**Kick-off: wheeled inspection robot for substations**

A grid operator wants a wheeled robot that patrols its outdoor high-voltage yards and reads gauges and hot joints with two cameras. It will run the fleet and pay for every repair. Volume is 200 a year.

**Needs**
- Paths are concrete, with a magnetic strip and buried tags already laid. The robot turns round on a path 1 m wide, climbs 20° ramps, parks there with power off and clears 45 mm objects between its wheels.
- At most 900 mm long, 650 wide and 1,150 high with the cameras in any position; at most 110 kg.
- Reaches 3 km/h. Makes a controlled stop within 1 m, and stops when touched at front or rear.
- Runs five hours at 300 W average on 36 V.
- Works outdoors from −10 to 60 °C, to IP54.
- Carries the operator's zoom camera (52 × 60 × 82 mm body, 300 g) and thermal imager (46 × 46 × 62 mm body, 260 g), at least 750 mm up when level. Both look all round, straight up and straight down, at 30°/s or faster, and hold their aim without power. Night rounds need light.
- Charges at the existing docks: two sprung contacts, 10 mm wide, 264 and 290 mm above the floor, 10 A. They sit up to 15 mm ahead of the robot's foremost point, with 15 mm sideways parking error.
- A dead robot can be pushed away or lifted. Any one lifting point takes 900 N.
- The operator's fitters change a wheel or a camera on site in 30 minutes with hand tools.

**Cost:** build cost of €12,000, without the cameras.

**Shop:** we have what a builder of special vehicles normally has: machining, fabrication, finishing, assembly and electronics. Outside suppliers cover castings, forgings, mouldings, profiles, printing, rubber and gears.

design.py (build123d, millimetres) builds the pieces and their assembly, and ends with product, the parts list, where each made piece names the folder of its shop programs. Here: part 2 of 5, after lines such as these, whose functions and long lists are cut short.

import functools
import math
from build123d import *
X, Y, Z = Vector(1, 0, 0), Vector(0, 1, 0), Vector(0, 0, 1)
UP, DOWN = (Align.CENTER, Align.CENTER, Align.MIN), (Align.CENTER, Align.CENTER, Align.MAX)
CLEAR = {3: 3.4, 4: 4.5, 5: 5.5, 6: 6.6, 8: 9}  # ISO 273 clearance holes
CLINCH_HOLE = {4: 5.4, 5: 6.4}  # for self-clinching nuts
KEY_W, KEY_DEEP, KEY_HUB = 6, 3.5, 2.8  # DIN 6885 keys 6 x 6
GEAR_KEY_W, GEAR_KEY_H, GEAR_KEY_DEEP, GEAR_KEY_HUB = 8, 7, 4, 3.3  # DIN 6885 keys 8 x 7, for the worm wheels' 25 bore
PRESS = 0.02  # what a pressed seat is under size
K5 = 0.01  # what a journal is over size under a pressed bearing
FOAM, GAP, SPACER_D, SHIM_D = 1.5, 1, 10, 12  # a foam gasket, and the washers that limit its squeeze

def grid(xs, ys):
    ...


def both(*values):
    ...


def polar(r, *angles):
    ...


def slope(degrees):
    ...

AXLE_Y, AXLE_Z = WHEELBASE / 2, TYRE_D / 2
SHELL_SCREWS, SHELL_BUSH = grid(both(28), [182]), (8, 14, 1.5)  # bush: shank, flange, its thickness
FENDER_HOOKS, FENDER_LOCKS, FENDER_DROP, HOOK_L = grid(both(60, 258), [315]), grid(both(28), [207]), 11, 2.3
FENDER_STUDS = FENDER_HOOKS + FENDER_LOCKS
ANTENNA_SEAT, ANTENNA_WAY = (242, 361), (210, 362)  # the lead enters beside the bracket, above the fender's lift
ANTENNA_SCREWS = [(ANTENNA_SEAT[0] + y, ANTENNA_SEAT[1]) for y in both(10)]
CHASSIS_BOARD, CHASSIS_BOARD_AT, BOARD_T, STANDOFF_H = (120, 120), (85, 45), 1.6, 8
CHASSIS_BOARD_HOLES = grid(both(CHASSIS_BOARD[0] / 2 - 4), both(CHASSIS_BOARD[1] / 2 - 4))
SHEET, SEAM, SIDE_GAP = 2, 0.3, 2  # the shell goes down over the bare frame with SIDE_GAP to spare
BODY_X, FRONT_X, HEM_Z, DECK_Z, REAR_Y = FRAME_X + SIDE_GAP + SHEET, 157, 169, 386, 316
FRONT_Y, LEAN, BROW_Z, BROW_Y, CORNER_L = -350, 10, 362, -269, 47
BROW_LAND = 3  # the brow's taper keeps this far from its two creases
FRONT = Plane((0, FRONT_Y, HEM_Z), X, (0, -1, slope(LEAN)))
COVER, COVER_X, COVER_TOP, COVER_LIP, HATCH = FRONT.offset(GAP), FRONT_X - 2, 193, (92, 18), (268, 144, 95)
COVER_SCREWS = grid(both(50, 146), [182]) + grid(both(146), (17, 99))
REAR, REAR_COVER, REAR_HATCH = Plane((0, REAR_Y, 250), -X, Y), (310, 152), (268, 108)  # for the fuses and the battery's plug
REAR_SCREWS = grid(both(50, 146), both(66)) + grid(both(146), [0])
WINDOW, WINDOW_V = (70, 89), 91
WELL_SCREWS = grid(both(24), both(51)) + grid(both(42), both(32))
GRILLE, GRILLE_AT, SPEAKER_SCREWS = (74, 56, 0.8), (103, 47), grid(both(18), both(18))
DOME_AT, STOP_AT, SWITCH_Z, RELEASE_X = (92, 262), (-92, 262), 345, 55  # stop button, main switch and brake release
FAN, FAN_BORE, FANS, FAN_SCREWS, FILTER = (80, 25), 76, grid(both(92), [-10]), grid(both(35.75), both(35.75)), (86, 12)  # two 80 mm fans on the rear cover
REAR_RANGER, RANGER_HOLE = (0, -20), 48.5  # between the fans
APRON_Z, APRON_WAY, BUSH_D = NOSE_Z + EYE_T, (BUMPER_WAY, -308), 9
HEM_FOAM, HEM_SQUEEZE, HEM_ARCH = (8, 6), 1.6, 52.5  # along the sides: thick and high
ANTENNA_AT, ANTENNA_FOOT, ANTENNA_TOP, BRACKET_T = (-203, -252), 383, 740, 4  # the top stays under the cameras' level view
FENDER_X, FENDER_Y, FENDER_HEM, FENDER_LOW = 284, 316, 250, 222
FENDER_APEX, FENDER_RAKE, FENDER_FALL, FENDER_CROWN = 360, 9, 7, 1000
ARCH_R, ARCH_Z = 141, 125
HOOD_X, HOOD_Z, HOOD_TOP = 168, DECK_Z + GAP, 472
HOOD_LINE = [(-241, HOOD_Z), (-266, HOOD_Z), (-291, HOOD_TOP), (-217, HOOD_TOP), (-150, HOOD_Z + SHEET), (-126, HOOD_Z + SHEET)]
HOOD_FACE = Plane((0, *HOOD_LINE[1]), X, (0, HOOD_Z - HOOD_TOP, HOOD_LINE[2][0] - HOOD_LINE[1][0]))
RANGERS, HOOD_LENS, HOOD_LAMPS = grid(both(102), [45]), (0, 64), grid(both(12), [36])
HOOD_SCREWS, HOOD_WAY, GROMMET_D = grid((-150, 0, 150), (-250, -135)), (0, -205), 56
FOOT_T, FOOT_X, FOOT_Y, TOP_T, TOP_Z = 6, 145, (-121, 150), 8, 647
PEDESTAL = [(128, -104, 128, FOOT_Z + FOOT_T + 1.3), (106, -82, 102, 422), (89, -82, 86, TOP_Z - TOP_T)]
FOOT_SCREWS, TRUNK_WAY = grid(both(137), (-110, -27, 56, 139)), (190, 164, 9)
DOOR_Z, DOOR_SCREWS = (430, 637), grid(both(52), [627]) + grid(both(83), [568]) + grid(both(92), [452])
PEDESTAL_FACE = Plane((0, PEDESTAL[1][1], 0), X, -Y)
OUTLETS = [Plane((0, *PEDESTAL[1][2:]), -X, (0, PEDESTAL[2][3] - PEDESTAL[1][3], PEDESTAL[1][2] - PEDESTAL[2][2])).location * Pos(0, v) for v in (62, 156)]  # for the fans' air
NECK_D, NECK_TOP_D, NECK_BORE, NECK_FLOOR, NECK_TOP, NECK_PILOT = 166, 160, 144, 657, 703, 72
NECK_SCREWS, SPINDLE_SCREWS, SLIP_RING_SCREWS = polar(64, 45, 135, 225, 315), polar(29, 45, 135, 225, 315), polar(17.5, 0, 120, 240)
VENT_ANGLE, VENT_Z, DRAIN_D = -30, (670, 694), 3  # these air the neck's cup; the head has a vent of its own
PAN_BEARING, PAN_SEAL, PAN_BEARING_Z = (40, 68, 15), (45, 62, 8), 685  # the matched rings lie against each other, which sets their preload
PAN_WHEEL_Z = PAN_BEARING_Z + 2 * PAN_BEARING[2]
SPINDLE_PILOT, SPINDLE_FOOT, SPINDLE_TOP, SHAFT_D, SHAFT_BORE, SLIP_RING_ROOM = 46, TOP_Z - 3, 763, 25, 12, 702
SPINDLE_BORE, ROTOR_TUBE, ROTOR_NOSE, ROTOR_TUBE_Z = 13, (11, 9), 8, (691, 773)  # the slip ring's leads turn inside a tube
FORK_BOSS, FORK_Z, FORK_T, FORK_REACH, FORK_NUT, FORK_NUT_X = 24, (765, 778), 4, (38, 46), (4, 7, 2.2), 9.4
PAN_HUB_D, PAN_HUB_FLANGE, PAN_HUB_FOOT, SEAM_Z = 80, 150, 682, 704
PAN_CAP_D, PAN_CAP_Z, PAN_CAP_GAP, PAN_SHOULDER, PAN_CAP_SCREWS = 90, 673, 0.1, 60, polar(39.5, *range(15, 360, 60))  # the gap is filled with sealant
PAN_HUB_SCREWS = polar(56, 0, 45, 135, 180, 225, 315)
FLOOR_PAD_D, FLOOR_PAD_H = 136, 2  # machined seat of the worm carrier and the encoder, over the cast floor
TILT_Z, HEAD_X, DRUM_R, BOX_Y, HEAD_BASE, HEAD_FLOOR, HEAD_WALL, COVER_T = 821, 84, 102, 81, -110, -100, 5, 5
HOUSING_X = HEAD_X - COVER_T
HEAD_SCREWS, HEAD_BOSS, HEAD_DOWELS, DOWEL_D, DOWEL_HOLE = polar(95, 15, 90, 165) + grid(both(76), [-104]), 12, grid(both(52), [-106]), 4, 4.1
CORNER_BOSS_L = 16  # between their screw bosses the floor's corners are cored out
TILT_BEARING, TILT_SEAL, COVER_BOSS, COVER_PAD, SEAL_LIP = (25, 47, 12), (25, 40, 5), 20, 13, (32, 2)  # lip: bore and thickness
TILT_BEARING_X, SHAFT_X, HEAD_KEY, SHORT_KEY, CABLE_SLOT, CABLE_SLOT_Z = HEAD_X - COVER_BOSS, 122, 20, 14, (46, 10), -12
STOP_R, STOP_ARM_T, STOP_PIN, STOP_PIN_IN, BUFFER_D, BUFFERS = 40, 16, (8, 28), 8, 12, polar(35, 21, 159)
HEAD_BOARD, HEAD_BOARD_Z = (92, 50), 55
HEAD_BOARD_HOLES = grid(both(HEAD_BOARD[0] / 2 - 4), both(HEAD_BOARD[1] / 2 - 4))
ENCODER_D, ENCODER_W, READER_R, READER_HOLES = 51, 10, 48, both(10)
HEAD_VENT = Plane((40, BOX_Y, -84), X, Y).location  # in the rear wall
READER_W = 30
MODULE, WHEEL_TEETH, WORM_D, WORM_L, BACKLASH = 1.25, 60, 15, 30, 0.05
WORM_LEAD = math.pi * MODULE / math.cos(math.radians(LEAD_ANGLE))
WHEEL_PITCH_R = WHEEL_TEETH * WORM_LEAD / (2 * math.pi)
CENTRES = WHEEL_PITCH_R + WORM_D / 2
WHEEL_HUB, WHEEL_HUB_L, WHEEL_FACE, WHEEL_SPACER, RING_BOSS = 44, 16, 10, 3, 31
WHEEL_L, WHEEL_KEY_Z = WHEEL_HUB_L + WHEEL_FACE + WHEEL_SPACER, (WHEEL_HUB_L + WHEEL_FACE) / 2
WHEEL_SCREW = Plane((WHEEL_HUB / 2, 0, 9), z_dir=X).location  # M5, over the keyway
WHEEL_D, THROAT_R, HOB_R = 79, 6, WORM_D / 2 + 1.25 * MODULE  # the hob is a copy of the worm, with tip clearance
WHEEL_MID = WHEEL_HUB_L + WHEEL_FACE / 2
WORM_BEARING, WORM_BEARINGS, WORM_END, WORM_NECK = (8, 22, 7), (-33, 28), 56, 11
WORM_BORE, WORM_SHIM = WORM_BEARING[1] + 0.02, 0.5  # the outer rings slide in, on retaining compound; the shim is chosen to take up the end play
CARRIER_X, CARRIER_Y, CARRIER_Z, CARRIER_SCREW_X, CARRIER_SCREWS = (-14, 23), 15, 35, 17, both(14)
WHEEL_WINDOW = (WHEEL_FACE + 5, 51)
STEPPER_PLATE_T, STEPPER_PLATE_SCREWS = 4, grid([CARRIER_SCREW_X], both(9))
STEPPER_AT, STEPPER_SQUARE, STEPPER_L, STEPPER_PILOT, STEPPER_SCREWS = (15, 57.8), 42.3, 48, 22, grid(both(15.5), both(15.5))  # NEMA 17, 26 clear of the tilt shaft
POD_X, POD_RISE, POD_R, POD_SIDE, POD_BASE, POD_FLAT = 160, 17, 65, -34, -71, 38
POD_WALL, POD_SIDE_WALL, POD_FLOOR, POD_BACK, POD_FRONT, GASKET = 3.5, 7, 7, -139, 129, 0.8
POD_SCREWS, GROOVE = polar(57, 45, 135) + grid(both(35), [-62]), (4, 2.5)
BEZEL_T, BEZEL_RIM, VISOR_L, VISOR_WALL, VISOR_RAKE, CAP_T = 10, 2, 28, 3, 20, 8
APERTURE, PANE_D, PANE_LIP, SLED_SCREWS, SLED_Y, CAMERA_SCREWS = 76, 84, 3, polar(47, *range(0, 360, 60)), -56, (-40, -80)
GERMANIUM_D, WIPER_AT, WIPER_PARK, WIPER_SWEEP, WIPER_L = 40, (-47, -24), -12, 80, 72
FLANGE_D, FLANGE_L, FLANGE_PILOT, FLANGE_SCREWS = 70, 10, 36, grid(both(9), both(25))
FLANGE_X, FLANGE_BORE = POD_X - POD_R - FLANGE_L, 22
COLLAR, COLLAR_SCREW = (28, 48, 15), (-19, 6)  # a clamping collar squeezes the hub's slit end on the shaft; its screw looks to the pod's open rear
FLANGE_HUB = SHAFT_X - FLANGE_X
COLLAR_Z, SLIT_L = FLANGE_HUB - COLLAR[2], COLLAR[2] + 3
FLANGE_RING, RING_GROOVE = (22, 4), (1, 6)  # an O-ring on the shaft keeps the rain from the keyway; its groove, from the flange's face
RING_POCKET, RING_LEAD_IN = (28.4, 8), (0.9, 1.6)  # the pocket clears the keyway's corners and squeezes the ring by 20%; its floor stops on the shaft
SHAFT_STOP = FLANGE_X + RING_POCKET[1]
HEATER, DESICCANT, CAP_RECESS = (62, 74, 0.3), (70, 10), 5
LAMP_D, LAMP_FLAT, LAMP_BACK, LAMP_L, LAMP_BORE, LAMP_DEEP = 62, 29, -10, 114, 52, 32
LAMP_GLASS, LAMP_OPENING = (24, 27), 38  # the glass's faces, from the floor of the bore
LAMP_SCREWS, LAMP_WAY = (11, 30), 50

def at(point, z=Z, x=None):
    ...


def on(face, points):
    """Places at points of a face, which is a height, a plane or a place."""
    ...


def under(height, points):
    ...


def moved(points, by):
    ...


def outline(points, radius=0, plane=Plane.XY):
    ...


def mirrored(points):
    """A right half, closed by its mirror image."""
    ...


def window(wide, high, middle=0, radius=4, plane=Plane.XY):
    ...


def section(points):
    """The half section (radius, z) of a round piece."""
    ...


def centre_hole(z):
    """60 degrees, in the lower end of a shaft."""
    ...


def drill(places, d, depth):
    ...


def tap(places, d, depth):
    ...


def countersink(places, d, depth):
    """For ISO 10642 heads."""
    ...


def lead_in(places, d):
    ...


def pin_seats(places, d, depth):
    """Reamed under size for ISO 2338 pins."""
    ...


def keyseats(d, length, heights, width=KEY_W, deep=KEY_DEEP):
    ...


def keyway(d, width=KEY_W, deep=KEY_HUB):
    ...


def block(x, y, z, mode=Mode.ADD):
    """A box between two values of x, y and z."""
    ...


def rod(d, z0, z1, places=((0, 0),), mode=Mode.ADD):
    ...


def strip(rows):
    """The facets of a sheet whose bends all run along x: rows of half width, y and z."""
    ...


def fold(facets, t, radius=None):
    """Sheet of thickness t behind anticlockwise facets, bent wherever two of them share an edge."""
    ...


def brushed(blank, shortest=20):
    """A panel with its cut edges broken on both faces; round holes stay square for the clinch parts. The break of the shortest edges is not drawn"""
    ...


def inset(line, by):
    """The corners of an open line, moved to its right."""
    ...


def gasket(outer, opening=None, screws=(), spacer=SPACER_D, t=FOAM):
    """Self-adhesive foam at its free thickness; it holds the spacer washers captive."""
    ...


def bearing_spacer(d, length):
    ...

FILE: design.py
# ---------------------------------------------------------------- shell


DECK_LINE = [(FRONT_Y, HEM_Z), (FRONT_Y + (BROW_Z - HEM_Z) * slope(LEAN), BROW_Z), (BROW_Y, DECK_Z), (REAR_Y, DECK_Z), (REAR_Y, HEM_Z)]


def deck_blank():
    nose, brow, top, tail = strip([(x, *point) for x, point in zip((FRONT_X, FRONT_X, BODY_X, BODY_X, BODY_X), DECK_LINE)])
    a, b, c, d = map(Vector, brow)
    land = (c + d - a - b).normalized() * BROW_LAND
    with BuildPart() as deck:
        add(fold([nose, [a, b, b + land, c - land, c, d, d - land, a + land], top, tail], SHEET))
        for opening in (window(*HATCH, plane=FRONT), window(*REAR_HATCH, plane=REAR), window(*TRUNK_WAY, 15, Plane.XY.offset(DECK_Z))):
            extrude(opening, -SHEET, mode=Mode.SUBTRACT)
        drill(on(FRONT, COVER_SCREWS) + on(REAR, REAR_SCREWS), CLINCH_HOLE[4], SHEET)
        drill(on(DECK_Z, FOOT_SCREWS), 7.5, SHEET)
        drill(on(DECK_Z, HOOD_SCREWS[::2]), CLEAR[4], SHEET)
        drill(on(DECK_Z, HOOD_SCREWS[1::2]), CLINCH_HOLE[4], SHEET)
        for point, d in ((HOOD_WAY, GROMMET_D), (DOME_AT, 12.5), (STOP_AT, 22.3)):
            drill(on(DECK_Z, [point]), d, SHEET)
        drill([at((x, REAR_Y, SWITCH_Z), Y) for x in (0, RELEASE_X)], 22.3, SHEET)
    return deck.part


def make_deck():
    return brushed(deck_blank())


def body_side(antenna):
    """A side wall with its corner facet, welded in under the deck."""
    _, (y1, z1), (y2, z2), (y3, _), _ = inset(DECK_LINE, SHEET + SEAM)
    low = HEM_Z - SHEET  # the hem runs level through the leaning bend
    foot = y1 + CORNER_L - (z1 - low) * slope(LEAN)
    head = foot + (z2 - low) * slope(LEAN)
    wall = [(BODY_X, y, z) for y, z in ((foot, low), (y3, low), (y3, z2 - 2), (y3 - 2, z2), (head, z2))]
    under_brow = (BODY_X - (BODY_X - FRONT_X) * (head - y2) / CORNER_L, y2, z2)
    corner = [(FRONT_X, foot - CORNER_L, low), wall[0], wall[-1], under_brow, (FRONT_X, y1, z1)]
    face = Plane.YZ.offset(BODY_X)
    with BuildPart() as side:
        add(fold([wall, corner], SHEET))
        split(bisect_by=Plane.XY.offset(HEM_Z))
        drill(on(face, grid(both(AXLE_Y), [AXLE_Z])), 2 * HEM_ARCH, SHEET)
        drill(on(face, SHELL_SCREWS), SHELL_BUSH[0] + 1, SHEET)
        drill(on(face, FENDER_STUDS), 5, SHEET)
        if antenna:
            drill(on(face, [(-y, z) for y, z in ANTENNA_SCREWS]), CLINCH_HOLE[5], SHEET)
            drill(on(face, [(-ANTENNA_WAY[0], ANTENNA_WAY[1])]), BUSH_D, SHEET)
    return side.part


def make_left_side():
    return brushed(body_side(False), 1.5 * CORNER_L)


def right_side_blank():
    with BuildPart() as side:
        mirror(body_side(True), Plane.YZ)
    return side.part


def make_right_side():
    return brushed(right_side_blank(), 1.5 * CORNER_L)


def front_cover_blank():
    wide, (lip, reach), hem = COVER_X, COVER_LIP, 5
    face = [(x, v, SHEET) for x, v in mirrored([(lip, hem), (wide, hem), (wide, COVER_TOP)])]
    ledge = strip([(lip, hem - reach * slope(LEAN), SHEET + reach), (lip, hem, SHEET)])
    with BuildPart() as cover:
        add(fold([face, *ledge], SHEET))
        with BuildSketch():
            with Locations((0, WINDOW_V)):
                RectangleRounded(*WINDOW, 1.5)
        extrude(amount=SHEET, mode=Mode.SUBTRACT)
        drill(on(SHEET, COVER_SCREWS), CLEAR[4] + 0.5, SHEET)
        drill(on(SHEET, moved(WELL_SCREWS, (0, WINDOW_V)) + moved(SPEAKER_SCREWS, GRILLE_AT)), CLEAR[3], SHEET)
        drill(on(SHEET, [GRILLE_AT]), 38, SHEET)
    return cover.part


def make_front_cover():
    return brushed(front_cover_blank())


def make_front_gasket():
    low = 9
    return gasket(window(2 * COVER_X, COVER_TOP - low, (COVER_TOP + low) / 2, 1), window(*HATCH), COVER_SCREWS)


def rear_cover_blank():
    with BuildPart() as cover:
        extrude(window(*REAR_COVER), SHEET)
        drill(on(SHEET, REAR_SCREWS), CLEAR[4] + 0.5, SHEET)
        drill(on(SHEET, FANS), FAN_BORE, SHEET)
        drill(on(SHEET, [point for fan in FANS for point in moved(FAN_SCREWS, fan)]), CLEAR[4], SHEET)
        drill(on(SHEET, [REAR_RANGER]), RANGER_HOLE, SHEET)
    return cover.part


def make_rear_cover():
    return brushed(rear_cover_blank())


def make_rear_gasket():
    return gasket(window(*REAR_COVER), window(*REAR_HATCH), REAR_SCREWS)


def make_grille():
    wide, high, thick = GRILLE
    holes = [(x, y) for x, y in grid(range(-32, 33, 4), range(-24, 25, 4)) if min(math.dist((x, y), p) for p in SPEAKER_SCREWS) > 5]
    with BuildPart() as grille:
        with BuildSketch():
            RectangleRounded(wide, high, 2)
        extrude(amount=thick)
        drill(on(thick, holes), 1.6, thick)
        drill(on(thick, SPEAKER_SCREWS), CLEAR[3], thick)
    return grille.part


def roof_z(x, y, below):
    """The height of the fender roof's straight runs, less a thickness."""
    return FENDER_APEX + (FENDER_X - x) * slope(FENDER_FALL) - abs(y) * slope(FENDER_RAKE) - below


def under_roof(x, reach):
    """What the roof's crown takes off an upright wall at x."""
    below = SHEET + SEAM / 2
    with BuildSketch(Plane.YZ) as sketch:
        with BuildLine():
            run = FENDER_CROWN * math.sin(math.radians(FENDER_RAKE))
            ends = [(y, roof_z(x, y, below)) for y in (-run, run)]
            RadiusArc(*ends, FENDER_CROWN)
            Polyline(ends[1], (run, FENDER_APEX + 40), (-run, FENDER_APEX + 40), ends[0])
        make_face()
    extrude(sketch.sketch, reach, dir=X, mode=Mode.SUBTRACT)


def fender_roof_blank():
    far, end = 150, FENDER_Y + 20
    flat = lambda x, y: (x, y, roof_z(x, y, 0))
    facets = [[flat(far, a), flat(FENDER_X + 20, a), flat(FENDER_X + 20, b), flat(far, b)] for a, b in ((-end, 0), (0, end))]
    with BuildPart() as blank:
        add(fold(facets, SHEET, FENDER_CROWN))
        block((BODY_X + SEAM, FENDER_X), both(FENDER_Y), (0, 2 * FENDER_APEX), Mode.INTERSECT)
    with BuildPart() as roof:  # its edges stand square to the sheet
        add(Solid.thicken(Shell([face for face in blank.faces() if face.normal_at().Z > 0.9]), -SHEET))
    return roof.part


def make_fender_roof():
    return brushed(fender_roof_blank())


def fender_skirt_blank():
    below, step = SHEET + SEAM / 2, AXLE_Y - 40
    corner = roof_z(FENDER_X, FENDER_Y, below)
    face = [(FENDER_X, y, z) for y, z in mirrored([(step, FENDER_LOW), (step, FENDER_HEM), (FENDER_Y, FENDER_HEM), (FENDER_Y, corner), (0, roof_z(FENDER_X, 0, below))])]
    end = lambda y: [(FENDER_X, y, FENDER_HEM), (BODY_X, y, FENDER_HEM), (BODY_X, y, roof_z(BODY_X, y, below)), (FENDER_X, y, corner)]
    with BuildPart() as skirt:
        add(fold([face, end(FENDER_Y), end(-FENDER_Y)[::-1]], SHEET))
        under_roof(FENDER_X, FENDER_X)
        drill(on(Plane.YZ.offset(FENDER_X), grid(both(AXLE_Y), [ARCH_Z])), 2 * ARCH_R, SHEET)
    return skirt.part


def make_fender_skirt():
    return brushed(fender_skirt_blank())


def make_fender_back():
    """Drops by its keyholes over four flanged bushes, and is locked at a tab that hangs below the skirt, between the wheels."""
    x, end, below = BODY_X + SHEET, FENDER_Y - SHEET, SHEET + SEAM / 2
    (shank, flange, _), (y, z) = SHELL_BUSH, FENDER_LOCKS[1]
    line = [(y + 16, z - 10), (y + 16, FENDER_HEM), (end, FENDER_HEM), (end, roof_z(x, end, below)), (0, roof_z(x, 0, below))]
    with BuildPart() as back:
        extrude(outline(mirrored(line), plane=Plane.YZ.offset(BODY_X)), SHEET)
        under_roof(x, x)
        with BuildSketch(Plane.YZ.offset(x)):
            for studs, wide in ((FENDER_HOOKS, shank + 0.6), (FENDER_LOCKS, 6)):
                with Locations(*moved(studs, (0, -FENDER_DROP / 2))):
                    SlotCenterToCenter(FENDER_DROP, wide, rotation=90)
            with Locations(*moved(FENDER_HOOKS, (0, -FENDER_DROP))):
                Circle(flange / 2 + 0.75)
        extrude(amount=-SHEET, mode=Mode.SUBTRACT)
        drill(on(Plane.YZ.offset(x), grid(both(AXLE_Y), [ARCH_Z])), 2 * ARCH_R, SHEET)  # lets it come off its studs past the tyres
    return back.part


def sensor_hood_blank():
    with BuildPart() as hood:
        add(fold(strip([(HOOD_X, y, z) for y, z in HOOD_LINE]), SHEET))
        for points, d in ((RANGERS, RANGER_HOLE), ([HOOD_LENS], 18.5), (HOOD_LAMPS, 6.2)):
            drill(on(HOOD_FACE, points), d, SHEET)
        drill(on(HOOD_Z + SHEET, HOOD_SCREWS[::2]), CLINCH_HOLE[4], SHEET)
        drill(on(HOOD_Z + SHEET, HOOD_SCREWS[1::2]), CLEAR[4], SHEET)
    return hood.part


def make_sensor_hood():
    return brushed(sensor_hood_blank())


def make_hood_cheek():
    _, *front, (y, z), _ = inset(HOOD_LINE, SHEET + SEAM / 2)
    step = HOOD_LINE[0][0] + 1
    with BuildPart() as cheek:
        with BuildSketch(Plane.YZ) as sketch:
            Polygon((step, HOOD_Z), (y - 1, HOOD_Z), (y - 1, HOOD_Z + 0.6), *front[::-1], (step, front[0][1]), align=None)
            fillet(sketch.vertices().filter_by(lambda v: v.X < step - 1 or v.Y > HOOD_TOP - 5), SHEET)
        extrude(amount=SHEET / 2, both=True)
    return cheek.part


def make_hood_gasket():
    (inner, _), (front, _), *_, (foot, _), (rear, _) = HOOD_LINE
    return gasket(outline(mirrored(grid([HOOD_X + 1], (front, rear))), 2), outline(mirrored(grid([HOOD_X - 9], (inner, foot))), 4), HOOD_SCREWS)


def make_antenna_bracket():
    x, mid = ANTENNA_AT[0] - 16, -ANTENNA_SEAT[0]
    near, far, low = mid + 22, mid - 26, ANTENNA_SCREWS[0][1] - 9
    inner = -BODY_X - GAP
    facets = [[(inner, near, low), (inner, near, ANTENNA_FOOT), (inner, far, ANTENNA_FOOT), (inner, far, low)],
              [(inner, near, ANTENNA_FOOT), (x, near, ANTENNA_FOOT), (x, far, ANTENNA_FOOT), (inner, far, ANTENNA_FOOT)]]
    with BuildPart() as bracket:
        add(fold(facets, BRACKET_T))
        drill([at((inner, -y, z), X) for y, z in ANTENNA_SCREWS], CLEAR[5], BRACKET_T)
        drill(on(ANTENNA_FOOT, [ANTENNA_AT]), 12.5, BRACKET_T)
    return bracket.part


# ---------------------------------------------------------------- pedestal


def foot_outlines():
    return outline(mirrored(grid([FOOT_X], FOOT_Y)), 6), window(TRUNK_WAY[0] + 10, TRUNK_WAY[1] + 10, TRUNK_WAY[2], 20)


def door_outlines(plane=Plane.XY):
    """The door, and the opening that it covers."""
    (low, high), (_, (wide, *_), (narrow, *_)) = DOOR_Z, PEDESTAL
    return outline(mirrored([(wide - 1, low), (narrow, high)]), 2, plane), outline(mirrored([(80, low + 14), (68, high - 22)]), 10, plane)


def make_pedestal_foot():
    outer, opening = foot_outlines()
    with BuildPart() as foot:
        extrude(outer, FOOT_T)
        extrude(opening, FOOT_T, mode=Mode.SUBTRACT)
        drill(on(FOOT_T, FOOT_SCREWS), CLEAR[6], FOOT_T)
    return foot.part


def make_foot_gasket():
    return gasket(*foot_outlines(), FOOT_SCREWS, SHIM_D)


def make_pedestal_top():
    x, front, rear, _ = PEDESTAL[-1]
    with BuildPart() as top:
        extrude(outline(mirrored([(x, front - GAP - SHEET), (x, rear)]), 1), TOP_T)
        drill([Pos(0, 0, TOP_T)], NECK_PILOT + 0.4, TOP_T)
        drill(on(TOP_T, NECK_SCREWS), CLEAR[8], TOP_T)
    return top.part


def make_pedestal_left():
    facets = [[(x, f, z), (x, r, z), (x2, r2, z2), (x2, f2, z2)] for (x, f, r, z), (x2, f2, r2, z2) in zip(PEDESTAL, PEDESTAL[1:])]
    with BuildPart() as wall:
        add(fold(facets, SHEET))
    return wall.part


def make_pedestal_right():
    with BuildPart() as wall:
        mirror(make_pedestal_left(), Plane.YZ)
    return wall.part


PEDESTAL_INSET = (2.7, 2.7, 2.2)  # front and back stand between the side walls


def make_pedestal_front():
    with BuildPart() as wall:
        add(fold(strip([(x - less, y, z) for (x, y, _, z), less in zip(PEDESTAL, PEDESTAL_INSET)]), SHEET))
        extrude(door_outlines(PEDESTAL_FACE)[1], -SHEET, mode=Mode.SUBTRACT)
        drill(on(PEDESTAL_FACE, DOOR_SCREWS), CLINCH_HOLE[4], SHEET)
    return wall.part


def make_pedestal_back():
    with BuildPart() as wall:
        add(fold(strip([(x - less, y, z) for (x, _, y, z), less in zip(PEDESTAL, PEDESTAL_INSET)][::-1]), SHEET))
        drill(OUTLETS, FAN_BORE, SHEET)
        drill([place for outlet in OUTLETS for place in on(outlet, FAN_SCREWS)], CLEAR[4], SHEET)
    return wall.part


def make_pedestal_door():
    with BuildPart() as door:
        extrude(door_outlines()[0], SHEET)
        drill(on(SHEET, DOOR_SCREWS), CLEAR[4] + 0.5, SHEET)
    return door.part


def make_door_gasket():
    return gasket(*door_outlines(), DOOR_SCREWS)


# ---------------------------------------------------------------- pan axis


def vent_places():
    radius = lambda z: (NECK_D - (NECK_D - NECK_TOP_D) * (z - TOP_Z) / (NECK_TOP - TOP_Z)) / 2
    return [Rot(0, 0, VENT_ANGLE) * at((radius(z) + 0.3, 0, z), X) for z in VENT_Z]


def make_neck():
    bore, pilot, foot, top, hollow = SPINDLE_PILOT / 2, NECK_PILOT / 2, NECK_D / 2, NECK_TOP_D / 2, NECK_BORE / 2
    line = [(bore, SPINDLE_FOOT), (pilot - 0.5, SPINDLE_FOOT), (pilot, SPINDLE_FOOT + 0.5), (pilot, TOP_Z), (foot, TOP_Z), (top, NECK_TOP - 1), (top - 1, NECK_TOP),
            (hollow, NECK_TOP), (hollow, NECK_FLOOR + 2), (hollow - 2, NECK_FLOOR), (bore + 0.5, NECK_FLOOR), (bore, NECK_FLOOR - 0.5)]
    with BuildPart() as neck:
        revolve(section(line), Axis.Z)
        drill(on(NECK_FLOOR, NECK_SCREWS), 8, NECK_FLOOR - TOP_Z)
        drill(on(NECK_FLOOR, SPINDLE_SCREWS), CLEAR[5], NECK_FLOOR - SPINDLE_FOOT)
        drill(vent_places(), 6, 14)
        drill([at((0, foot, NECK_FLOOR + 2), Y)], DRAIN_D, foot - hollow + 3)  # drains what passes the seam
    return neck.part


PAN_JOURNAL = PAN_BEARING[0] - 0.01  # the inner rings stand still, and slide so that the locknut can clamp them


def make_spindle():
    pilot, flange, seal, journal, seat, bore, well = SPINDLE_PILOT / 2 - 0.02, 35, PAN_SEAL[0] / 2, PAN_JOURNAL / 2, SHAFT_D / 2 - 0.01, SPINDLE_BORE / 2, 11.25
    shoulder, thread = PAN_WHEEL_Z - 1, PAN_WHEEL_Z + WHEEL_L + ENCODER_W - 1
    line = [(well, SPINDLE_FOOT), (pilot - 0.5, SPINDLE_FOOT), (pilot, SPINDLE_FOOT + 0.5), (pilot, NECK_FLOOR), (flange, NECK_FLOOR), (flange, NECK_FLOOR + 8), (seal, NECK_FLOOR + 8),
            (seal, PAN_BEARING_Z - 1), (seal - 0.5, PAN_BEARING_Z), (journal, PAN_BEARING_Z), (journal, shoulder - 0.5), (journal - 0.5, shoulder), (seat, shoulder),
            (seat, thread - 3), (11.3, thread - 3), (11.3, thread), (SHAFT_D / 2, thread), (SHAFT_D / 2, SPINDLE_TOP - 1.2), (11.3, SPINDLE_TOP),  # M25 x 1.5 with its relief
            (bore, SPINDLE_TOP), (bore, SLIP_RING_ROOM + (well - bore) * slope(31)), (well, SLIP_RING_ROOM)]
    with BuildPart() as spindle:
        revolve(section(line), Axis.Z)
        keyseats(SHAFT_D, HEAD_KEY, [PAN_WHEEL_Z + WHEEL_KEY_Z], GEAR_KEY_W, GEAR_KEY_DEEP)
        drill(on(NECK_FLOOR + 8, SPINDLE_SCREWS), 5, 8)
        tap(under(SPINDLE_FOOT, SLIP_RING_SCREWS), 4, 8)
    return spindle.part


PAN_CARRIER_SCREWS = grid(CARRIER_SCREWS, [-CENTRES - CARRIER_SCREW_X])
PAN_READER_SCREWS = grid(READER_HOLES, [READER_R])

def make_pan_hub():
    """Its shoulder stands on the outer rings, which are pressed in from below."""
    bore, shoulder, out, flange = (PAN_BEARING[1] - PRESS) / 2, PAN_SHOULDER / 2, PAN_CAP_D / 2, PAN_HUB_FLANGE / 2
    base, top, pilot = TILT_Z + HEAD_BASE, TILT_Z + HEAD_FLOOR - 0.5, PAN_HUB_D / 2 - 0.02  # the pilot ends under the worm carrier
    inside = [(shoulder + 0.5, top), (shoulder, top - 0.5), (shoulder, PAN_WHEEL_Z), (bore, PAN_WHEEL_Z), (bore, PAN_HUB_FOOT + 0.5), (bore + 0.5, PAN_HUB_FOOT)]
    outside = [(out - 0.5, PAN_HUB_FOOT), (out, PAN_HUB_FOOT + 0.5), (out, SEAM_Z), (flange - 0.5, SEAM_Z), (flange, SEAM_Z + 0.5), (flange, base), (pilot, base), (pilot, top - 0.5), (pilot - 0.5, top)]
    with BuildPart() as hub:
        revolve(section(inside + outside), Axis.Z)
        drill(on(base, PAN_HUB_SCREWS + PAN_CARRIER_SCREWS), CLEAR[5], base - SEAM_Z)
        drill(on(base, PAN_READER_SCREWS), CLEAR[4], base - SEAM_Z)
        tap(under(PAN_HUB_FOOT, PAN_CAP_SCREWS), 4, 10)
    return hub.part


def make_pan_cap():
    """Its spigot clamps the outer rings against the hub's shoulder; it carries the lip seal."""
    seal, shoulder, spigot, out = PAN_SEAL[1] / 2, PAN_SHOULDER / 2, PAN_BEARING[1] / 2 - 0.05, PAN_CAP_D / 2
    foot, seat, face, top = PAN_CAP_Z, PAN_CAP_Z + PAN_SEAL[2], PAN_HUB_FOOT - PAN_CAP_GAP, PAN_BEARING_Z
    line = [(seal + 0.5, foot), (out - 0.5, foot), (out, foot + 0.5), (out, face), (spigot, face), (spigot, top - 0.5), (spigot - 0.5, top),
            (shoulder, top), (shoulder, seat), (seal, seat), (seal, foot + 0.5)]
    with BuildPart() as cap:
        revolve(section(line), Axis.Z)
        countersink(under(foot, PAN_CAP_SCREWS), 4, face - foot)
    return cap.part


def make_rotor_tube():
    """Bonded on the slip ring's rotor, it turns with the leads and keeps them off the spindle."""
    (out, bore), (foot, top), nose = (d / 2 for d in ROTOR_TUBE), ROTOR_TUBE_Z, ROTOR_NOSE / 2 + 0.05
    with BuildPart() as tube:
        revolve(section([(nose, foot), (out, foot), (out, top - 0.3), (out - 0.3, top), (bore, top), (bore, foot + 7), (nose, foot + 7 - (bore - nose) * slope(31))]), Axis.Z)
    return tube.part


FORK_SCREW = at((FORK_BOSS / 2, 0, FORK_Z[0] + 4.5), X, Z)


def make_rotor_fork():
    """Straddles the encoder's reader and so turns the tube; the leads leave by its bell mouth. The set screw's nut lies in a slot."""
    (out, bore), (foot, top), seat = (d / 2 for d in ROTOR_TUBE), FORK_Z, ROTOR_TUBE_Z[1]
    inner = READER_W / 2 + 0.4
    with BuildPart() as fork:
        rod(FORK_BOSS, foot, top)
        block(both(6), (0, FORK_REACH[1]), (foot, foot + FORK_T))
        block(both(inner + FORK_T), FORK_REACH, (foot, foot + FORK_T))
        for s in (-1, 1):
            block((s * inner, s * (inner + FORK_T)), FORK_REACH, (PAN_WHEEL_Z + WHEEL_L + 3, foot))
        rod(2 * out + 0.3, foot, seat, mode=Mode.SUBTRACT)
        rod(2 * bore, seat, top, mode=Mode.SUBTRACT)
        fillet(fork.edges().filter_by(GeomType.CIRCLE).group_by(Axis.Z)[-1].sort_by(SortBy.RADIUS)[0], 4)
        drill([FORK_SCREW], CLEAR[4], FORK_BOSS / 2)
        block((FORK_NUT_X - FORK_NUT[2] - 0.3, FORK_NUT_X), both(FORK_NUT[1] / 2 + 0.15), (foot, foot + 9), mode=Mode.SUBTRACT)
    return fork.part


# ---------------------------------------------------------------- head


def head_profile(plane, base=HEAD_BASE):
    """The drum on its box, seen along the tilt axis."""
    with BuildSketch(plane) as sketch:
        Circle(DRUM_R)
        Rectangle(2 * BOX_Y, -base, align=(Align.CENTER, Align.MAX))
        fillet(sketch.vertices().filter_by_position(Axis.Y, base + 5, -5), 8)
    return sketch.sketch


def head_room(plane):
    with BuildSketch(plane) as sketch:
        Circle(DRUM_R - HEAD_WALL)
        Rectangle(2 * (BOX_Y - HEAD_WALL), FLOOR_PAD_H - HEAD_FLOOR, align=(Align.CENTER, Align.MAX))
        with Locations(*HEAD_SCREWS):
            Circle(HEAD_BOSS / 2, mode=Mode.SUBTRACT)
        fillet(sketch.vertices().filter_by(lambda v: v.Y != 0), 3)
    return sketch.sketch


def corner_room():
    """What the core takes out of the floor's corners, between the screw bosses."""
    floor = HEAD_FLOOR - FLOOR_PAD_H
    with BuildPart() as room:
        block(both(HOUSING_X - CORNER_BOSS_L), both(BOX_Y - HEAD_WALL), (floor, floor + 2 * HEAD_BOSS))
        fillet(room.edges(), 4)
    return room.part


def floor_pad(stock=0):
    r, foot = FLOOR_PAD_D / 2, HEAD_FLOOR - FLOOR_PAD_H
    with BuildPart() as pad:
        with BuildSketch(Plane.XZ):
            Polygon((0, foot), (r + FLOOR_PAD_H, foot), (r, HEAD_FLOOR), *[(r, HEAD_FLOOR + stock)] * bool(stock), (0, HEAD_FLOOR + stock), align=None)
            with Locations((r + FLOOR_PAD_H, HEAD_FLOOR)):
                Circle(FLOOR_PAD_H, mode=Mode.SUBTRACT)
        revolve(axis=Axis.Z)
    return pad.part


def make_head_housing():
    ends = [Plane.YZ.offset(HOUSING_X), Plane((-HOUSING_X, 0, 0), -Y, -X)]
    with BuildPart() as housing:
        extrude(head_profile(Plane.YZ), HOUSING_X, both=True)
        extrude(head_room(Plane.YZ), HOUSING_X, both=True, mode=Mode.SUBTRACT)
        add(corner_room(), mode=Mode.SUBTRACT)
        add(floor_pad())
        floor = HEAD_FLOOR - HEAD_BASE
        drill(under(HEAD_BASE, [(0, 0)]), PAN_HUB_D, floor)
        drill(under(HEAD_BASE, PAN_HUB_SCREWS), 5, floor)
        drill(under(HEAD_BASE, PAN_CARRIER_SCREWS), CLEAR[6], floor)  # room to set the backlash
        drill(under(HEAD_BASE, PAN_READER_SCREWS), CLEAR[4], floor)
        drill([HEAD_VENT], 12, HEAD_WALL)
        for end in ends:
            tap(on(end, HEAD_SCREWS), 4, 10)
            pin_seats(on(end, HEAD_DOWELS), DOWEL_D, 8)
    return housing.part


def side_cover(pads):
    """A side of the head with its bearing boss; z runs outward from its outer face."""
    with BuildPart() as cover:
        extrude(head_profile(Plane.XY), -COVER_T)
        extrude(pads, -COVER_PAD)
        rod(TILT_BEARING[1] + 9, -COVER_BOSS, 0)
        rod(TILT_BEARING[1] - PRESS, -COVER_BOSS, TILT_BEARING[2] - COVER_BOSS, mode=Mode.SUBTRACT)
        rod(TILT_SEAL[1], -COVER_BOSS, -SEAL_LIP[1], mode=Mode.SUBTRACT)
        rod(SEAL_LIP[0], -COVER_BOSS, 0, mode=Mode.SUBTRACT)
        lead_in(under(-COVER_BOSS, [(0, 0)]), TILT_BEARING[1] - PRESS)
        lead_in(under(TILT_BEARING[2] - COVER_BOSS, [(0, 0)]), TILT_SEAL[1])
        drill(on(0, HEAD_SCREWS), CLEAR[4], COVER_T)
        drill(on(0, HEAD_DOWELS), DOWEL_HOLE, COVER_T)
    return cover.part


TILT_CARRIER_SCREWS = grid([CENTRES + CARRIER_SCREW_X], CARRIER_SCREWS)
TILT_READER_SCREWS = grid([-READER_R], READER_HOLES)


def make_drive_cover():
    with BuildPart() as cover:
        add(side_cover(outline([(-58, -32), (70, -32), (70, 32), (-58, 32)], 8)))
        drill(on(0, TILT_CARRIER_SCREWS), CLEAR[5], COVER_PAD)
        drill(on(0, TILT_READER_SCREWS), CLEAR[4], COVER_PAD)
    return cover.part


def make_board_cover():
    standoffs = moved(HEAD_BOARD_HOLES, (0, HEAD_BOARD_Z))
    with BuildSketch() as pads:
        add(outline(mirrored([(32, -32), (48, 0), (48, 81)]), 6))
        with Locations((0, 62)):
            RectangleRounded(70, 56, 8, mode=Mode.SUBTRACT)
    with BuildPart() as cover:
        add(side_cover(pads.sketch))
        tap(under(-COVER_PAD, standoffs), 3, 7)
        pin_seats(under(-COVER_PAD, BUFFERS), STOP_PIN[0], STOP_PIN_IN)
    return cover.part


TILT_WHEEL_X = TILT_BEARING_X - WHEEL_L
TILT_CLIPS = (TILT_WHEEL_X - ENCODER_W, STOP_ARM_T - TILT_BEARING_X)  # the faces that two DIN 471 rings 25 x 1.2 bear on
STOP_KEY, TILT_KEY, POD_KEYS = STOP_ARM_T / 2 - TILT_BEARING_X, TILT_WHEEL_X + WHEEL_KEY_Z, both(SHAFT_STOP + SHORT_KEY / 2 + 1)


def make_tilt_shaft():
    r, bore, groove = SHAFT_D / 2, SHAFT_BORE / 2, 11.95
    high, low = TILT_CLIPS
    seat, land, root, (near, far) = FLANGE_BORE / 2 - 0.01, r - 0.3, FLANGE_RING[0] / 2, (FLANGE_X + z for z in RING_GROOVE)
    end = [(r, FLANGE_X), (land, near), (root, near), (root, far), (land, far), (land, SHAFT_STOP), (seat, SHAFT_STOP),
           (seat, SHAFT_X - 0.5), (seat - 0.5, SHAFT_X), (bore, SHAFT_X)]
    grooves = [(r, low), (groove, low), (groove, low + 1.3), (r, low + 1.3), (r, high - 1.3), (groove, high - 1.3), (groove, high), (r, high)]
    with BuildPart() as shaft:
        revolve(section([*[(x, -z) for x, z in end[::-1]], *grooves, *end]), Axis.Z)
        keyseats(SHAFT_D, SHORT_KEY, [STOP_KEY])
        keyseats(SHAFT_D, HEAD_KEY, [TILT_KEY], GEAR_KEY_W, GEAR_KEY_DEEP)
        keyseats(FLANGE_BORE, SHORT_KEY, POD_KEYS)
        with BuildSketch(Plane.YZ.offset(-r)):  # the way in for the pods' cables
            with Locations((0, CABLE_SLOT_Z)):
                SlotOverall(*CABLE_SLOT, rotation=90)
        extrude(amount=r, mode=Mode.SUBTRACT)
    return shaft.part


def make_stop_arm():
    with BuildPart() as arm:
        with BuildSketch() as plan:
            Circle(20)
            SlotCenterPoint((STOP_R / 2 - 2.5, 0), (STOP_R - 5, 0), 10)
            fillet(plan.vertices().filter_by_position(Axis.X, 10, 19.9), 5)
        extrude(amount=STOP_ARM_T - 1)
        rod(RING_BOSS + 2, 0, STOP_ARM_T)
        rod(SHAFT_D + 0.02, 0, STOP_ARM_T, mode=Mode.SUBTRACT)
        keyway(SHAFT_D)
    return arm.part


# ---------------------------------------------------------------- worm drive


def wheel_root(z):
    """The radius that the hob reaches, z off the middle of the face."""
    return CENTRES - math.sqrt(HOB_R**2 - z**2)


def wheel_flank(z, radius, side):
    """Degrees from the middle of a gap to the flank that the worm's thread generates."""
    high = radius - WHEEL_PITCH_R
    for _ in range(8):  # the point of contact, whose normal meets the pitch point
        u = WORM_D / 2 - high
        reach = math.hypot(u, z)
        aside = -high / (side * slope(20) * u / reach + WORM_LEAD / math.tau * z / reach**2)
        high = math.sqrt(radius**2 - aside**2) - WHEEL_PITCH_R
    thread = side * (WORM_LEAD / 4 + BACKLASH / 2 - (reach - WORM_D / 2) * slope(20)) + WORM_LEAD * math.atan2(z, u) / math.tau
    return math.degrees(math.asin(aside / radius) + (thread - aside) / WHEEL_PITCH_R)


def wheel_teeth(z):
    """A section of the teeth, one of them on x."""
    root, tip, step = wheel_root(z), WHEEL_D / 2, 360 / WHEEL_TEETH
    with BuildSketch(Plane.XY.offset(WHEEL_MID + z)) as teeth:
        with BuildLine():
            for k in range(WHEEL_TEETH):
                rise, fall = ([polar(q, (k - s / 2) * step + wheel_flank(z, q, s))[0] for q in (root, (root + tip) / 2, tip)] for s in (1, -1))
                ThreePointArc(*rise)
                Line(rise[2], fall[2])
                ThreePointArc(*fall[::-1])
                Line(fall[0], polar(root, (k + 0.5) * step + wheel_flank(z, root, 1))[0])
        make_face()
    return teeth.sketch


def make_worm_wheel():
    """Throated: its teeth wrap the worm and touch it along lines."""
    sections = [wheel_teeth(k * WHEEL_FACE / 4) for k in range(-2, 3)]
    with BuildPart() as wheel:
        loft(sections)
        with Locations((0, 0, WHEEL_MID)):
            Torus(WHEEL_PITCH_R + MODULE + THROAT_R, THROAT_R, mode=Mode.SUBTRACT)
        rod(WHEEL_HUB, 0, WHEEL_HUB_L)
        rod(SHAFT_D + 0.02, 0, WHEEL_L, mode=Mode.SUBTRACT)
        chamfer(wheel.edges().filter_by(GeomType.CIRCLE).filter_by(lambda edge: abs(2 * edge.radius - SHAFT_D) < 0.1), 0.5)
        keyway(SHAFT_D, GEAR_KEY_W, GEAR_KEY_HUB)
        drill([WHEEL_SCREW], 5, WHEEL_HUB / 2)
    return wheel.part


def make_wheel_spacer():
    return bearing_spacer(RING_BOSS + 0.2, WHEEL_SPACER)


WORM_JOURNAL, WORM_SEAT = WORM_BEARING[0] + K5 / 2, WORM_BEARING[0] - 0.02  # under the bearings and under the pulley
WORM_TIP, WORM_ROOT = WORM_D / 2 + MODULE, WORM_D / 2 - 1.25 * MODULE
WORM_GAP = WORM_LEAD / 2 - 2.5 * MODULE * slope(20)  # the groove's width at its root


def worm_blank():
    journal, seat, neck, (low, high), end = WORM_JOURNAL / 2, WORM_SEAT / 2, WORM_NECK / 2, WORM_BEARINGS, WORM_L / 2
    foot, step = low + WORM_BEARING[2], high + WORM_BEARING[2]
    return [*centre_hole(low), (journal - 0.5, low), (journal, low + 0.5), (journal, foot), (neck, foot), (neck, -end - 2), (WORM_TIP, -end), (WORM_TIP, end), (neck, end + 2),
            (neck, high), (journal, high), (journal, step), (seat, step), (seat, WORM_END - 0.5), (seat - 0.5, WORM_END), (0, WORM_END)]


def make_worm():
    flank = (WORM_TIP + 0.3 - WORM_ROOT) * slope(20)
    groove = section([(WORM_ROOT, -WORM_GAP / 2), (WORM_TIP + 0.3, -WORM_GAP / 2 - flank), (WORM_TIP + 0.3, WORM_GAP / 2 + flank), (WORM_ROOT, WORM_GAP / 2)])
    turn = Solid.sweep(groove.face(), Wire([Edge.make_helix(WORM_LEAD, WORM_LEAD, WORM_D / 2)]), is_frenet=True)
    with BuildPart() as worm:
        revolve(section(worm_blank()), Axis.Z)
        for k in range(-5, 5):
            add(Pos(0, 0, k * WORM_LEAD) * turn, mode=Mode.SUBTRACT)
        block((3.5, 5), both(4), (WORM_END - 16, WORM_END), Mode.SUBTRACT)  # flat for the pulley's set screw
    return worm.part


def make_worm_carrier():
    """Between the sealed bearings its bore is packed with synthetic worm-gear grease, in which the mesh runs."""
    with BuildPart() as carrier:
        block(CARRIER_X, both(CARRIER_Y), both(CARRIER_Z))
        rod(WORM_BORE, WORM_BEARINGS[0] - WORM_SHIM, CARRIER_Z, mode=Mode.SUBTRACT)
        lead_in([Pos(0, 0, CARRIER_Z)], WORM_BORE)
        rod(17, -CARRIER_Z, 0, mode=Mode.SUBTRACT)
        with BuildSketch(Plane.YZ.offset(CARRIER_X[0])):  # window for the wheel
            RectangleRounded(*WHEEL_WINDOW, 3.5)
        extrude(amount=10, mode=Mode.SUBTRACT)
        tap(on(CARRIER_Z, STEPPER_PLATE_SCREWS), 4, 10)
        tap([at((CARRIER_SCREW_X, -CARRIER_Y, z), -Y) for z in CARRIER_SCREWS], 5, 14)
    return carrier.part


def make_stepper_plate():
    (x, y), half = STEPPER_AT, STEPPER_SQUARE / 2 + 0.3
    line = [(CARRIER_X[0], 1 - CARRIER_Y), (CARRIER_X[1], 1 - CARRIER_Y), (CARRIER_X[1], 22), (x + half, y - half), (x + half, y + half), (x - half, y + half), (x - half, y - half), (CARRIER_X[0], 22)]
    with BuildPart() as plate:
        extrude(outline(line, 3), STEPPER_PLATE_T)
        drill(on(STEPPER_PLATE_T, [(0, 0)]), 18, STEPPER_PLATE_T)
        drill(on(STEPPER_PLATE_T, [STEPPER_AT]), STEPPER_PILOT + 3, STEPPER_PLATE_T)
        with BuildSketch():  # slots, to tighten the belt
            with Locations(*moved(STEPPER_SCREWS, STEPPER_AT)):
                SlotCenterToCenter(2, CLEAR[3], rotation=90)
        extrude(amount=STEPPER_PLATE_T, mode=Mode.SUBTRACT)
        drill(on(STEPPER_PLATE_T, STEPPER_PLATE_SCREWS), CLEAR[4], STEPPER_PLATE_T)
    return plate.part


# ---------------------------------------------------------------- pods


def pod_profile(z=0, less=0, radius=3):
    line = inset([(-POD_R, 0), (-POD_R, POD_SIDE), (-POD_FLAT, POD_BASE), (POD_FLAT, POD_BASE), (POD_R, POD_SIDE), (POD_R, 0)], -less)
    with BuildSketch(Plane.XY.offset(z)) as sketch:
        with BuildLine():
            Polyline(*line)
            ThreePointArc(line[-1], (0, POD_R - less), line[0])
        make_face()
        fillet(sketch.vertices().filter_by_position(Axis.Y, POD_BASE, POD_SIDE + less), radius)
    return sketch.sketch


def pod_room(z=0):
    """Inside the extrusion: thick flanks and floor for the threads, and four screw bosses."""
    r, side, floor = POD_R - POD_WALL, POD_R - POD_SIDE_WALL, POD_BASE + POD_FLOOR
    with BuildSketch(Plane.XY.offset(z)) as sketch:
        Circle(r)
        Rectangle(2 * side, 2 * POD_R, mode=Mode.INTERSECT)
        Polygon(*mirrored([(POD_FLAT - 2, floor), (side, POD_SIDE - 3), (side, 0)]), align=None)
        with Locations(*POD_SCREWS):
            Circle(5.5, mode=Mode.SUBTRACT)
        fillet(sketch.vertices().filter_by(lambda v: abs(v.Y) > 1), 2)
    return sketch.sketch


def pod_extrusion():
    with BuildSketch() as sketch:
        add(pod_profile())
        add(pod_room(), mode=Mode.SUBTRACT)
        with Locations(*grid(both(POD_R), [-GROOVE[0] / 2])):
            RectangleRounded(2 * GROOVE[1], GROOVE[0], 1, mode=Mode.SUBTRACT)
    return sketch.sketch


def pod_tube(side):
    """side: where the tilt flange sits."""
    flank = Plane((side * POD_R, -POD_RISE, 0), Y, X * side)
    with BuildPart() as tube:
        extrude(Pos(0, 0, POD_BACK) * pod_extrusion(), POD_FRONT - POD_BACK)
        drill(on(flank, [(0, 0)]), FLANGE_PILOT, POD_SIDE_WALL + 3)
        drill(on(flank, FLANGE_SCREWS), 5, POD_SIDE_WALL)
        drill([at((0, POD_BASE, LAMP_BACK + z), -Y) for z in LAMP_SCREWS], 5, POD_FLOOR)
        drill([at((0, POD_BASE, LAMP_BACK + LAMP_WAY), -Y)], 10, POD_FLOOR)
        tap(on(POD_FRONT, POD_SCREWS) + under(POD_BACK, POD_SCREWS), 3, 9)
    return tube.part


def make_camera_tube():
    return pod_tube(1)


def make_thermal_tube():
    return pod_tube(-1)


def make_pod_gasket():
    with BuildPart() as gasket:
        extrude(pod_profile(), 1)
        extrude(pod_room(), 1, mode=Mode.SUBTRACT)
        drill(on(1, POD_SCREWS), CLEAR[3], 1)
    return gasket.part


VISOR_PLANE = Plane((0, POD_R, BEZEL_T + VISOR_L), X, (0, -slope(VISOR_RAKE), 1))


def make_thermal_bezel():
    with BuildPart() as bezel:
        extrude(pod_profile(), BEZEL_T + VISOR_L)
        extrude(pod_profile(BEZEL_T, VISOR_WALL, 9), VISOR_L, mode=Mode.SUBTRACT)
        with BuildPart(mode=Mode.SUBTRACT):  # the visor runs out along the flanks into a low rim
            block(both(2 * POD_R), both(2 * POD_R), (BEZEL_T + BEZEL_RIM, BEZEL_T + VISOR_L))
            split(bisect_by=VISOR_PLANE, keep=Keep.TOP)
        rod(APERTURE, 0, BEZEL_T, mode=Mode.SUBTRACT)
        rod(PANE_D + 0.4, 0, BEZEL_T - PANE_LIP, mode=Mode.SUBTRACT)
        countersink(on(BEZEL_T, POD_SCREWS), 3, BEZEL_T)
        tap(under(0, SLED_SCREWS), 3, 7)
    return bezel.part


def make_camera_bezel():
    with BuildPart() as bezel:
        add(make_thermal_bezel())
        drill(on(BEZEL_T, [WIPER_AT]), 10, BEZEL_T)  # M10 for the wiper's motor
    return bezel.part


def make_pod_cap():
    with BuildPart() as cap:
        extrude(pod_profile(), -CAP_T)
        rod(100, -CAP_RECESS, 0, mode=Mode.SUBTRACT)
        countersink(under(-CAP_T, POD_SCREWS), 3, CAP_T)
    return cap.part


def make_camera_sled():
    """Presses the pane into its bezel and carries the camera."""
    wide, low = 28, SLED_Y - SHEET
    ring = [(x, y, 0) for x, y in mirrored([(wide, low), (wide + 2, low + 10), (52, -22), (52, 17), (24, 48)])]
    with BuildPart() as sled:
        add(fold([ring, *strip([(wide, low, CAMERA_SCREWS[1] - 15), (wide, low, 0)])], SHEET))
        rod(APERTURE, -SHEET, 0, mode=Mode.SUBTRACT)
        rod(19, -SHEET, 0, [WIPER_AT], Mode.SUBTRACT)
        drill(on(0, SLED_SCREWS), CLEAR[3], SHEET)
        drill([at((0, SLED_Y, z), Y) for z in CAMERA_SCREWS], CLEAR[4], SHEET)
    return sled.part


def pane_line():
    """The stepped rim of a pane, which lies flush with the bezel between two O-rings."""
    nose, rim = APERTURE / 2 - 0.5, PANE_D / 2
    return [(rim, 2), (rim, 5), (nose, 5), (nose, BEZEL_T)]


def make_window_holder():
    r = GERMANIUM_D / 2
    with BuildPart() as holder:
        revolve(section([(r - 2, 2), *pane_line(), (r + 0.1, BEZEL_T), (r + 0.1, BEZEL_T - 3), (r - 2, BEZEL_T - 3)]), Axis.Z)
    return holder.part


def make_pod_flange():
    pilot, r, bore, end = FLANGE_PILOT / 2 - 0.02, FLANGE_D / 2, FLANGE_BORE / 2, FLANGE_HUB
    neck, pocket, floor = COLLAR[0] / 2 - 0.02, RING_POCKET[0] / 2, RING_POCKET[1]
    line = [(pocket + RING_LEAD_IN[0], 0), (r - 0.5, 0), (r, 0.5), (r, FLANGE_L), (pilot, FLANGE_L), (pilot, COLLAR_Z - 0.5), (pilot - 0.5, COLLAR_Z),
            (neck, COLLAR_Z), (neck, end - 0.5), (neck - 0.5, end), (bore, end), (bore, floor + 0.3), (bore + 0.3, floor), (pocket, floor), (pocket, RING_LEAD_IN[1])]
    with BuildPart() as flange:
        revolve(section(line), Axis.Z)
        keyway(FLANGE_BORE)
        block(both(r), both(KEY_W / 2), (end - SLIT_L, end), Mode.SUBTRACT)
        countersink(under(0, FLANGE_SCREWS), 5, FLANGE_L)
    return flange.part


def make_lamp_body():
    r, bore, floor = LAMP_D / 2, LAMP_BORE / 2, LAMP_L - LAMP_DEEP
    with BuildPart() as lamp:
        revolve(section([(0, 0), (r - 3, 0), (r, 3), (r, LAMP_L - 1), (r - 1, LAMP_L), (bore, LAMP_L), (bore, floor), (6, floor), (6, LAMP_WAY - 7), (0, LAMP_WAY - 7 - 6 * slope(31))]), Axis.Z)
        block(both(r), (LAMP_FLAT, r), (0, LAMP_L), Mode.SUBTRACT)
        drill([at((0, LAMP_FLAT, LAMP_WAY), Y)], 9, LAMP_FLAT)
        for z in LAMP_SCREWS:
            drill([at((0, -r, z), -Y)], CLEAR[5], 2 * r)
            drill([at((0, -r, z), -Y)], 10, r + LAMP_FLAT - 14)
    return lamp.part


def make_lamp_ring():
    with BuildPart() as ring:
        rod(LAMP_BORE - 0.4, 0, SHEET)
        rod(LAMP_OPENING, 0, SHEET, mode=Mode.SUBTRACT)
    return ring.part


# ---------------------------------------------------------------- boards


def bare_board(size, holes):
    with BuildPart() as board:
        Box(*size, BOARD_T, align=UP)
        drill(on(BOARD_T, holes), 3.2, BOARD_T)
    return board.part


def make_chassis_board():
    return bare_board(CHASSIS_BOARD, CHASSIS_BOARD_HOLES)


def make_head_board():
    return bare_board(HEAD_BOARD, HEAD_BOARD_HOLES)


# ---------------------------------------------------------------- bought: fasteners, bearings, seals

KEY_SIZE = {3: 2.5, 4: 3, 5: 4, 6: 5, 8: 6}


def socket(across, top, depth):
    with BuildSketch(Plane.XY.offset(top)) as hexagon:
        RegularPolygon(across / 2, 6, major_radius=False)
    extrude(hexagon.sketch, -depth, mode=Mode.SUBTRACT)


def labelled(part, name):
    part.label = name
    return part


@functools.cache
def cap_screw(d, length):
    with BuildPart() as screw:
        rod({3: 5.5, 4: 7, 5: 8.5, 6: 10, 8: 13}[d], 0, d)
        rod(d, -length, 0)
        socket(KEY_SIZE[d], d, d / 2)
    return labelled(screw.part, f"ISO4762 M{d}x{length}")


@functools.cache
def button_screw(d, length):
    with BuildPart() as screw:
        revolve(section([(0, -length), (d / 2, -length), (d / 2, 0), (0.95 * d, 0), (0.95 * d, 0.08 * d), (0.86 * d, 0.22 * d), (0.4 * d, 0.55 * d), (0, 0.55 * d)]), Axis.Z)
        socket(0.62 * d, 0.55 * d, 0.3 * d)
    return labelled(screw.part, f"ISO7380 M{d}x{length}")


@functools.cache
def flat_screw(d, length):
    with BuildPart() as screw:
        revolve(section([(0, -length), (d / 2, -length), (d / 2, -0.62 * d), (1.12 * d, 0), (0, 0)]), Axis.Z)
        socket(0.62 * d, 0, 0.35 * d)
    return labelled(screw.part, f"ISO10642 M{d}x{length}")


def hexagon_bolt(d, length):
    with BuildPart() as bolt:
        with BuildSketch():
            RegularPolygon(0.8 * d, 6, major_radius=False)
        extrude(amount=0.7 * d)
        rod(d, -length, 0)
    return labelled(bolt.part, f"ISO4017 M{d}x{length}")


def set_screw(d, length):
    with BuildPart() as screw:
        rod(d, -length, 0)
        socket(d / 2, 0, d / 2)
    return labelled(screw.part, f"ISO4026 M{d}x{length}")


def turned(points, name=""):
    with BuildPart() as part:
        revolve(section(points), Axis.Z)
    return labelled(part.part, name)


def steps(bore, *sizes):
    """A round part from (diameter, z0, z1) steps in a row."""
    line = [point for d, z0, z1 in sizes for point in ((d / 2, z0), (d / 2, z1))]
    return turned([(bore / 2, line[0][1]), *line, (bore / 2, line[-1][1])])


def nut(d, across, high, collar=0):
    with BuildPart() as part:
        with BuildSketch():
            RegularPolygon(across / 2, 6, major_radius=False)
        extrude(amount=high)
        if collar:
            revolve(section([(0, high), (0.47 * across, high), (0.4 * across, high + collar), (0, high + collar)]), Axis.Z)
        rod(d, 0, high + collar, mode=Mode.SUBTRACT)
    return part.part


def washer(name, bore, out, thick):
    return labelled(steps(bore, (out, 0, thick)), name)


def make_key(length, width=KEY_W, high=None):
    with BuildPart() as key:
        with BuildSketch(Plane.YZ):
            SlotOverall(length, width, rotation=90)
        extrude(amount=high or width)
    return key.part


def inner_ring(size):
    bore, out, wide = size
    return steps(bore, (bore + 0.32 * (out - bore), 0, wide))


def outer_ring(size):
    bore, out, wide = size
    seal, land = (bore + 0.32 * (out - bore)) / 2 + 0.07, (out - 0.32 * (out - bore)) / 2
    return turned([(seal, 0.3), (land, 0.3), (land, 0), (out / 2, 0), (out / 2, wide), (land, wide), (land, wide - 0.3), (seal, wide - 0.3)])


def make_lip_seal(size):
    """The air side lies on z = 0; lip and jacket are drawn as fitted"""
    r, out, w = size[0] / 2, size[1] / 2, size[2]
    return turned([(out - 0.5, 0), (out, 0.7), (out, w), (out - 2, w), (out - 2, 2), (r + 2, 2), (r + 2.5, w - 0.5), (r + 1.5, w - 0.5), (r, 0.72 * w), (r + 1.4, 1.6), (r, 0.6), (r, 0.3), (r + 1.5, 0)])


def make_circlip(inside, outside, thick, lugs):
    """lugs: the radius that the plier lugs lie on."""
    with BuildPart() as clip:
        rod(outside, 0, thick)
        rod(inside, 0, thick, mode=Mode.SUBTRACT)
        rod(4, 0, thick, [(x, -math.sqrt(lugs**2 - x**2)) for x in both(4.2)])
        rod(2, 0, thick, [(x, -math.sqrt(lugs**2 - x**2)) for x in both(4.2)], Mode.SUBTRACT)
        block(both(2), (-outside, 0), (0, thick), Mode.SUBTRACT)
    return clip.part


def make_standoff():
    with BuildPart() as standoff:
        add(nut(3, 5.5, STANDOFF_H))
        rod(3, -5, 1)
    return standoff.part


def make_o_ring(bore, cord):
    with BuildPart() as ring:
        Torus((bore + cord) / 2, cord / 2)
    return labelled(ring.part, f"ORING {bore}x{cord}")


# ---------------------------------------------------------------- bought: drives

HTD_8M = dict(pitch=8, under=0.69, back=1.9, deep=3.3, top=5.2, root=3)
GT2 = dict(pitch=2, under=0.254, back=0.376, deep=0.72, top=1.3, root=0.5)


def make_pulley(form, teeth, bore, face, flange, hub):
    """hub: diameter and length; the hub's end lies on z = 0."""
    r, (hub_d, hub_l) = teeth * form["pitch"] / (2 * math.pi) - form["under"], hub
    wide, narrow, deep = form["top"] / 2 + 0.05, form["root"] / 2 + 0.15, form["deep"] + 0.1
    with BuildPart() as pulley:
        with BuildSketch(Plane.XY.offset(hub_l + flange)):
            Circle(r)
            with PolarLocations(r, teeth):
                Polygon((0.2, wide), (-deep, narrow), (-deep, -narrow), (0.2, -wide), align=None, mode=Mode.SUBTRACT)
        extrude(amount=face)
        for z in (hub_l, hub_l + flange + face):
            rod(2 * r + 3 * form["pitch"] / 2, z, z + flange)
        if hub_l:
            rod(hub_d, 0, hub_l)
            drill([at((hub_d / 2, 0, hub_l / 2), X)], 4, hub_d / 2)
        else:
            keyway(bore)
        rod(bore, 0, 60, mode=Mode.SUBTRACT)
    return pulley.part
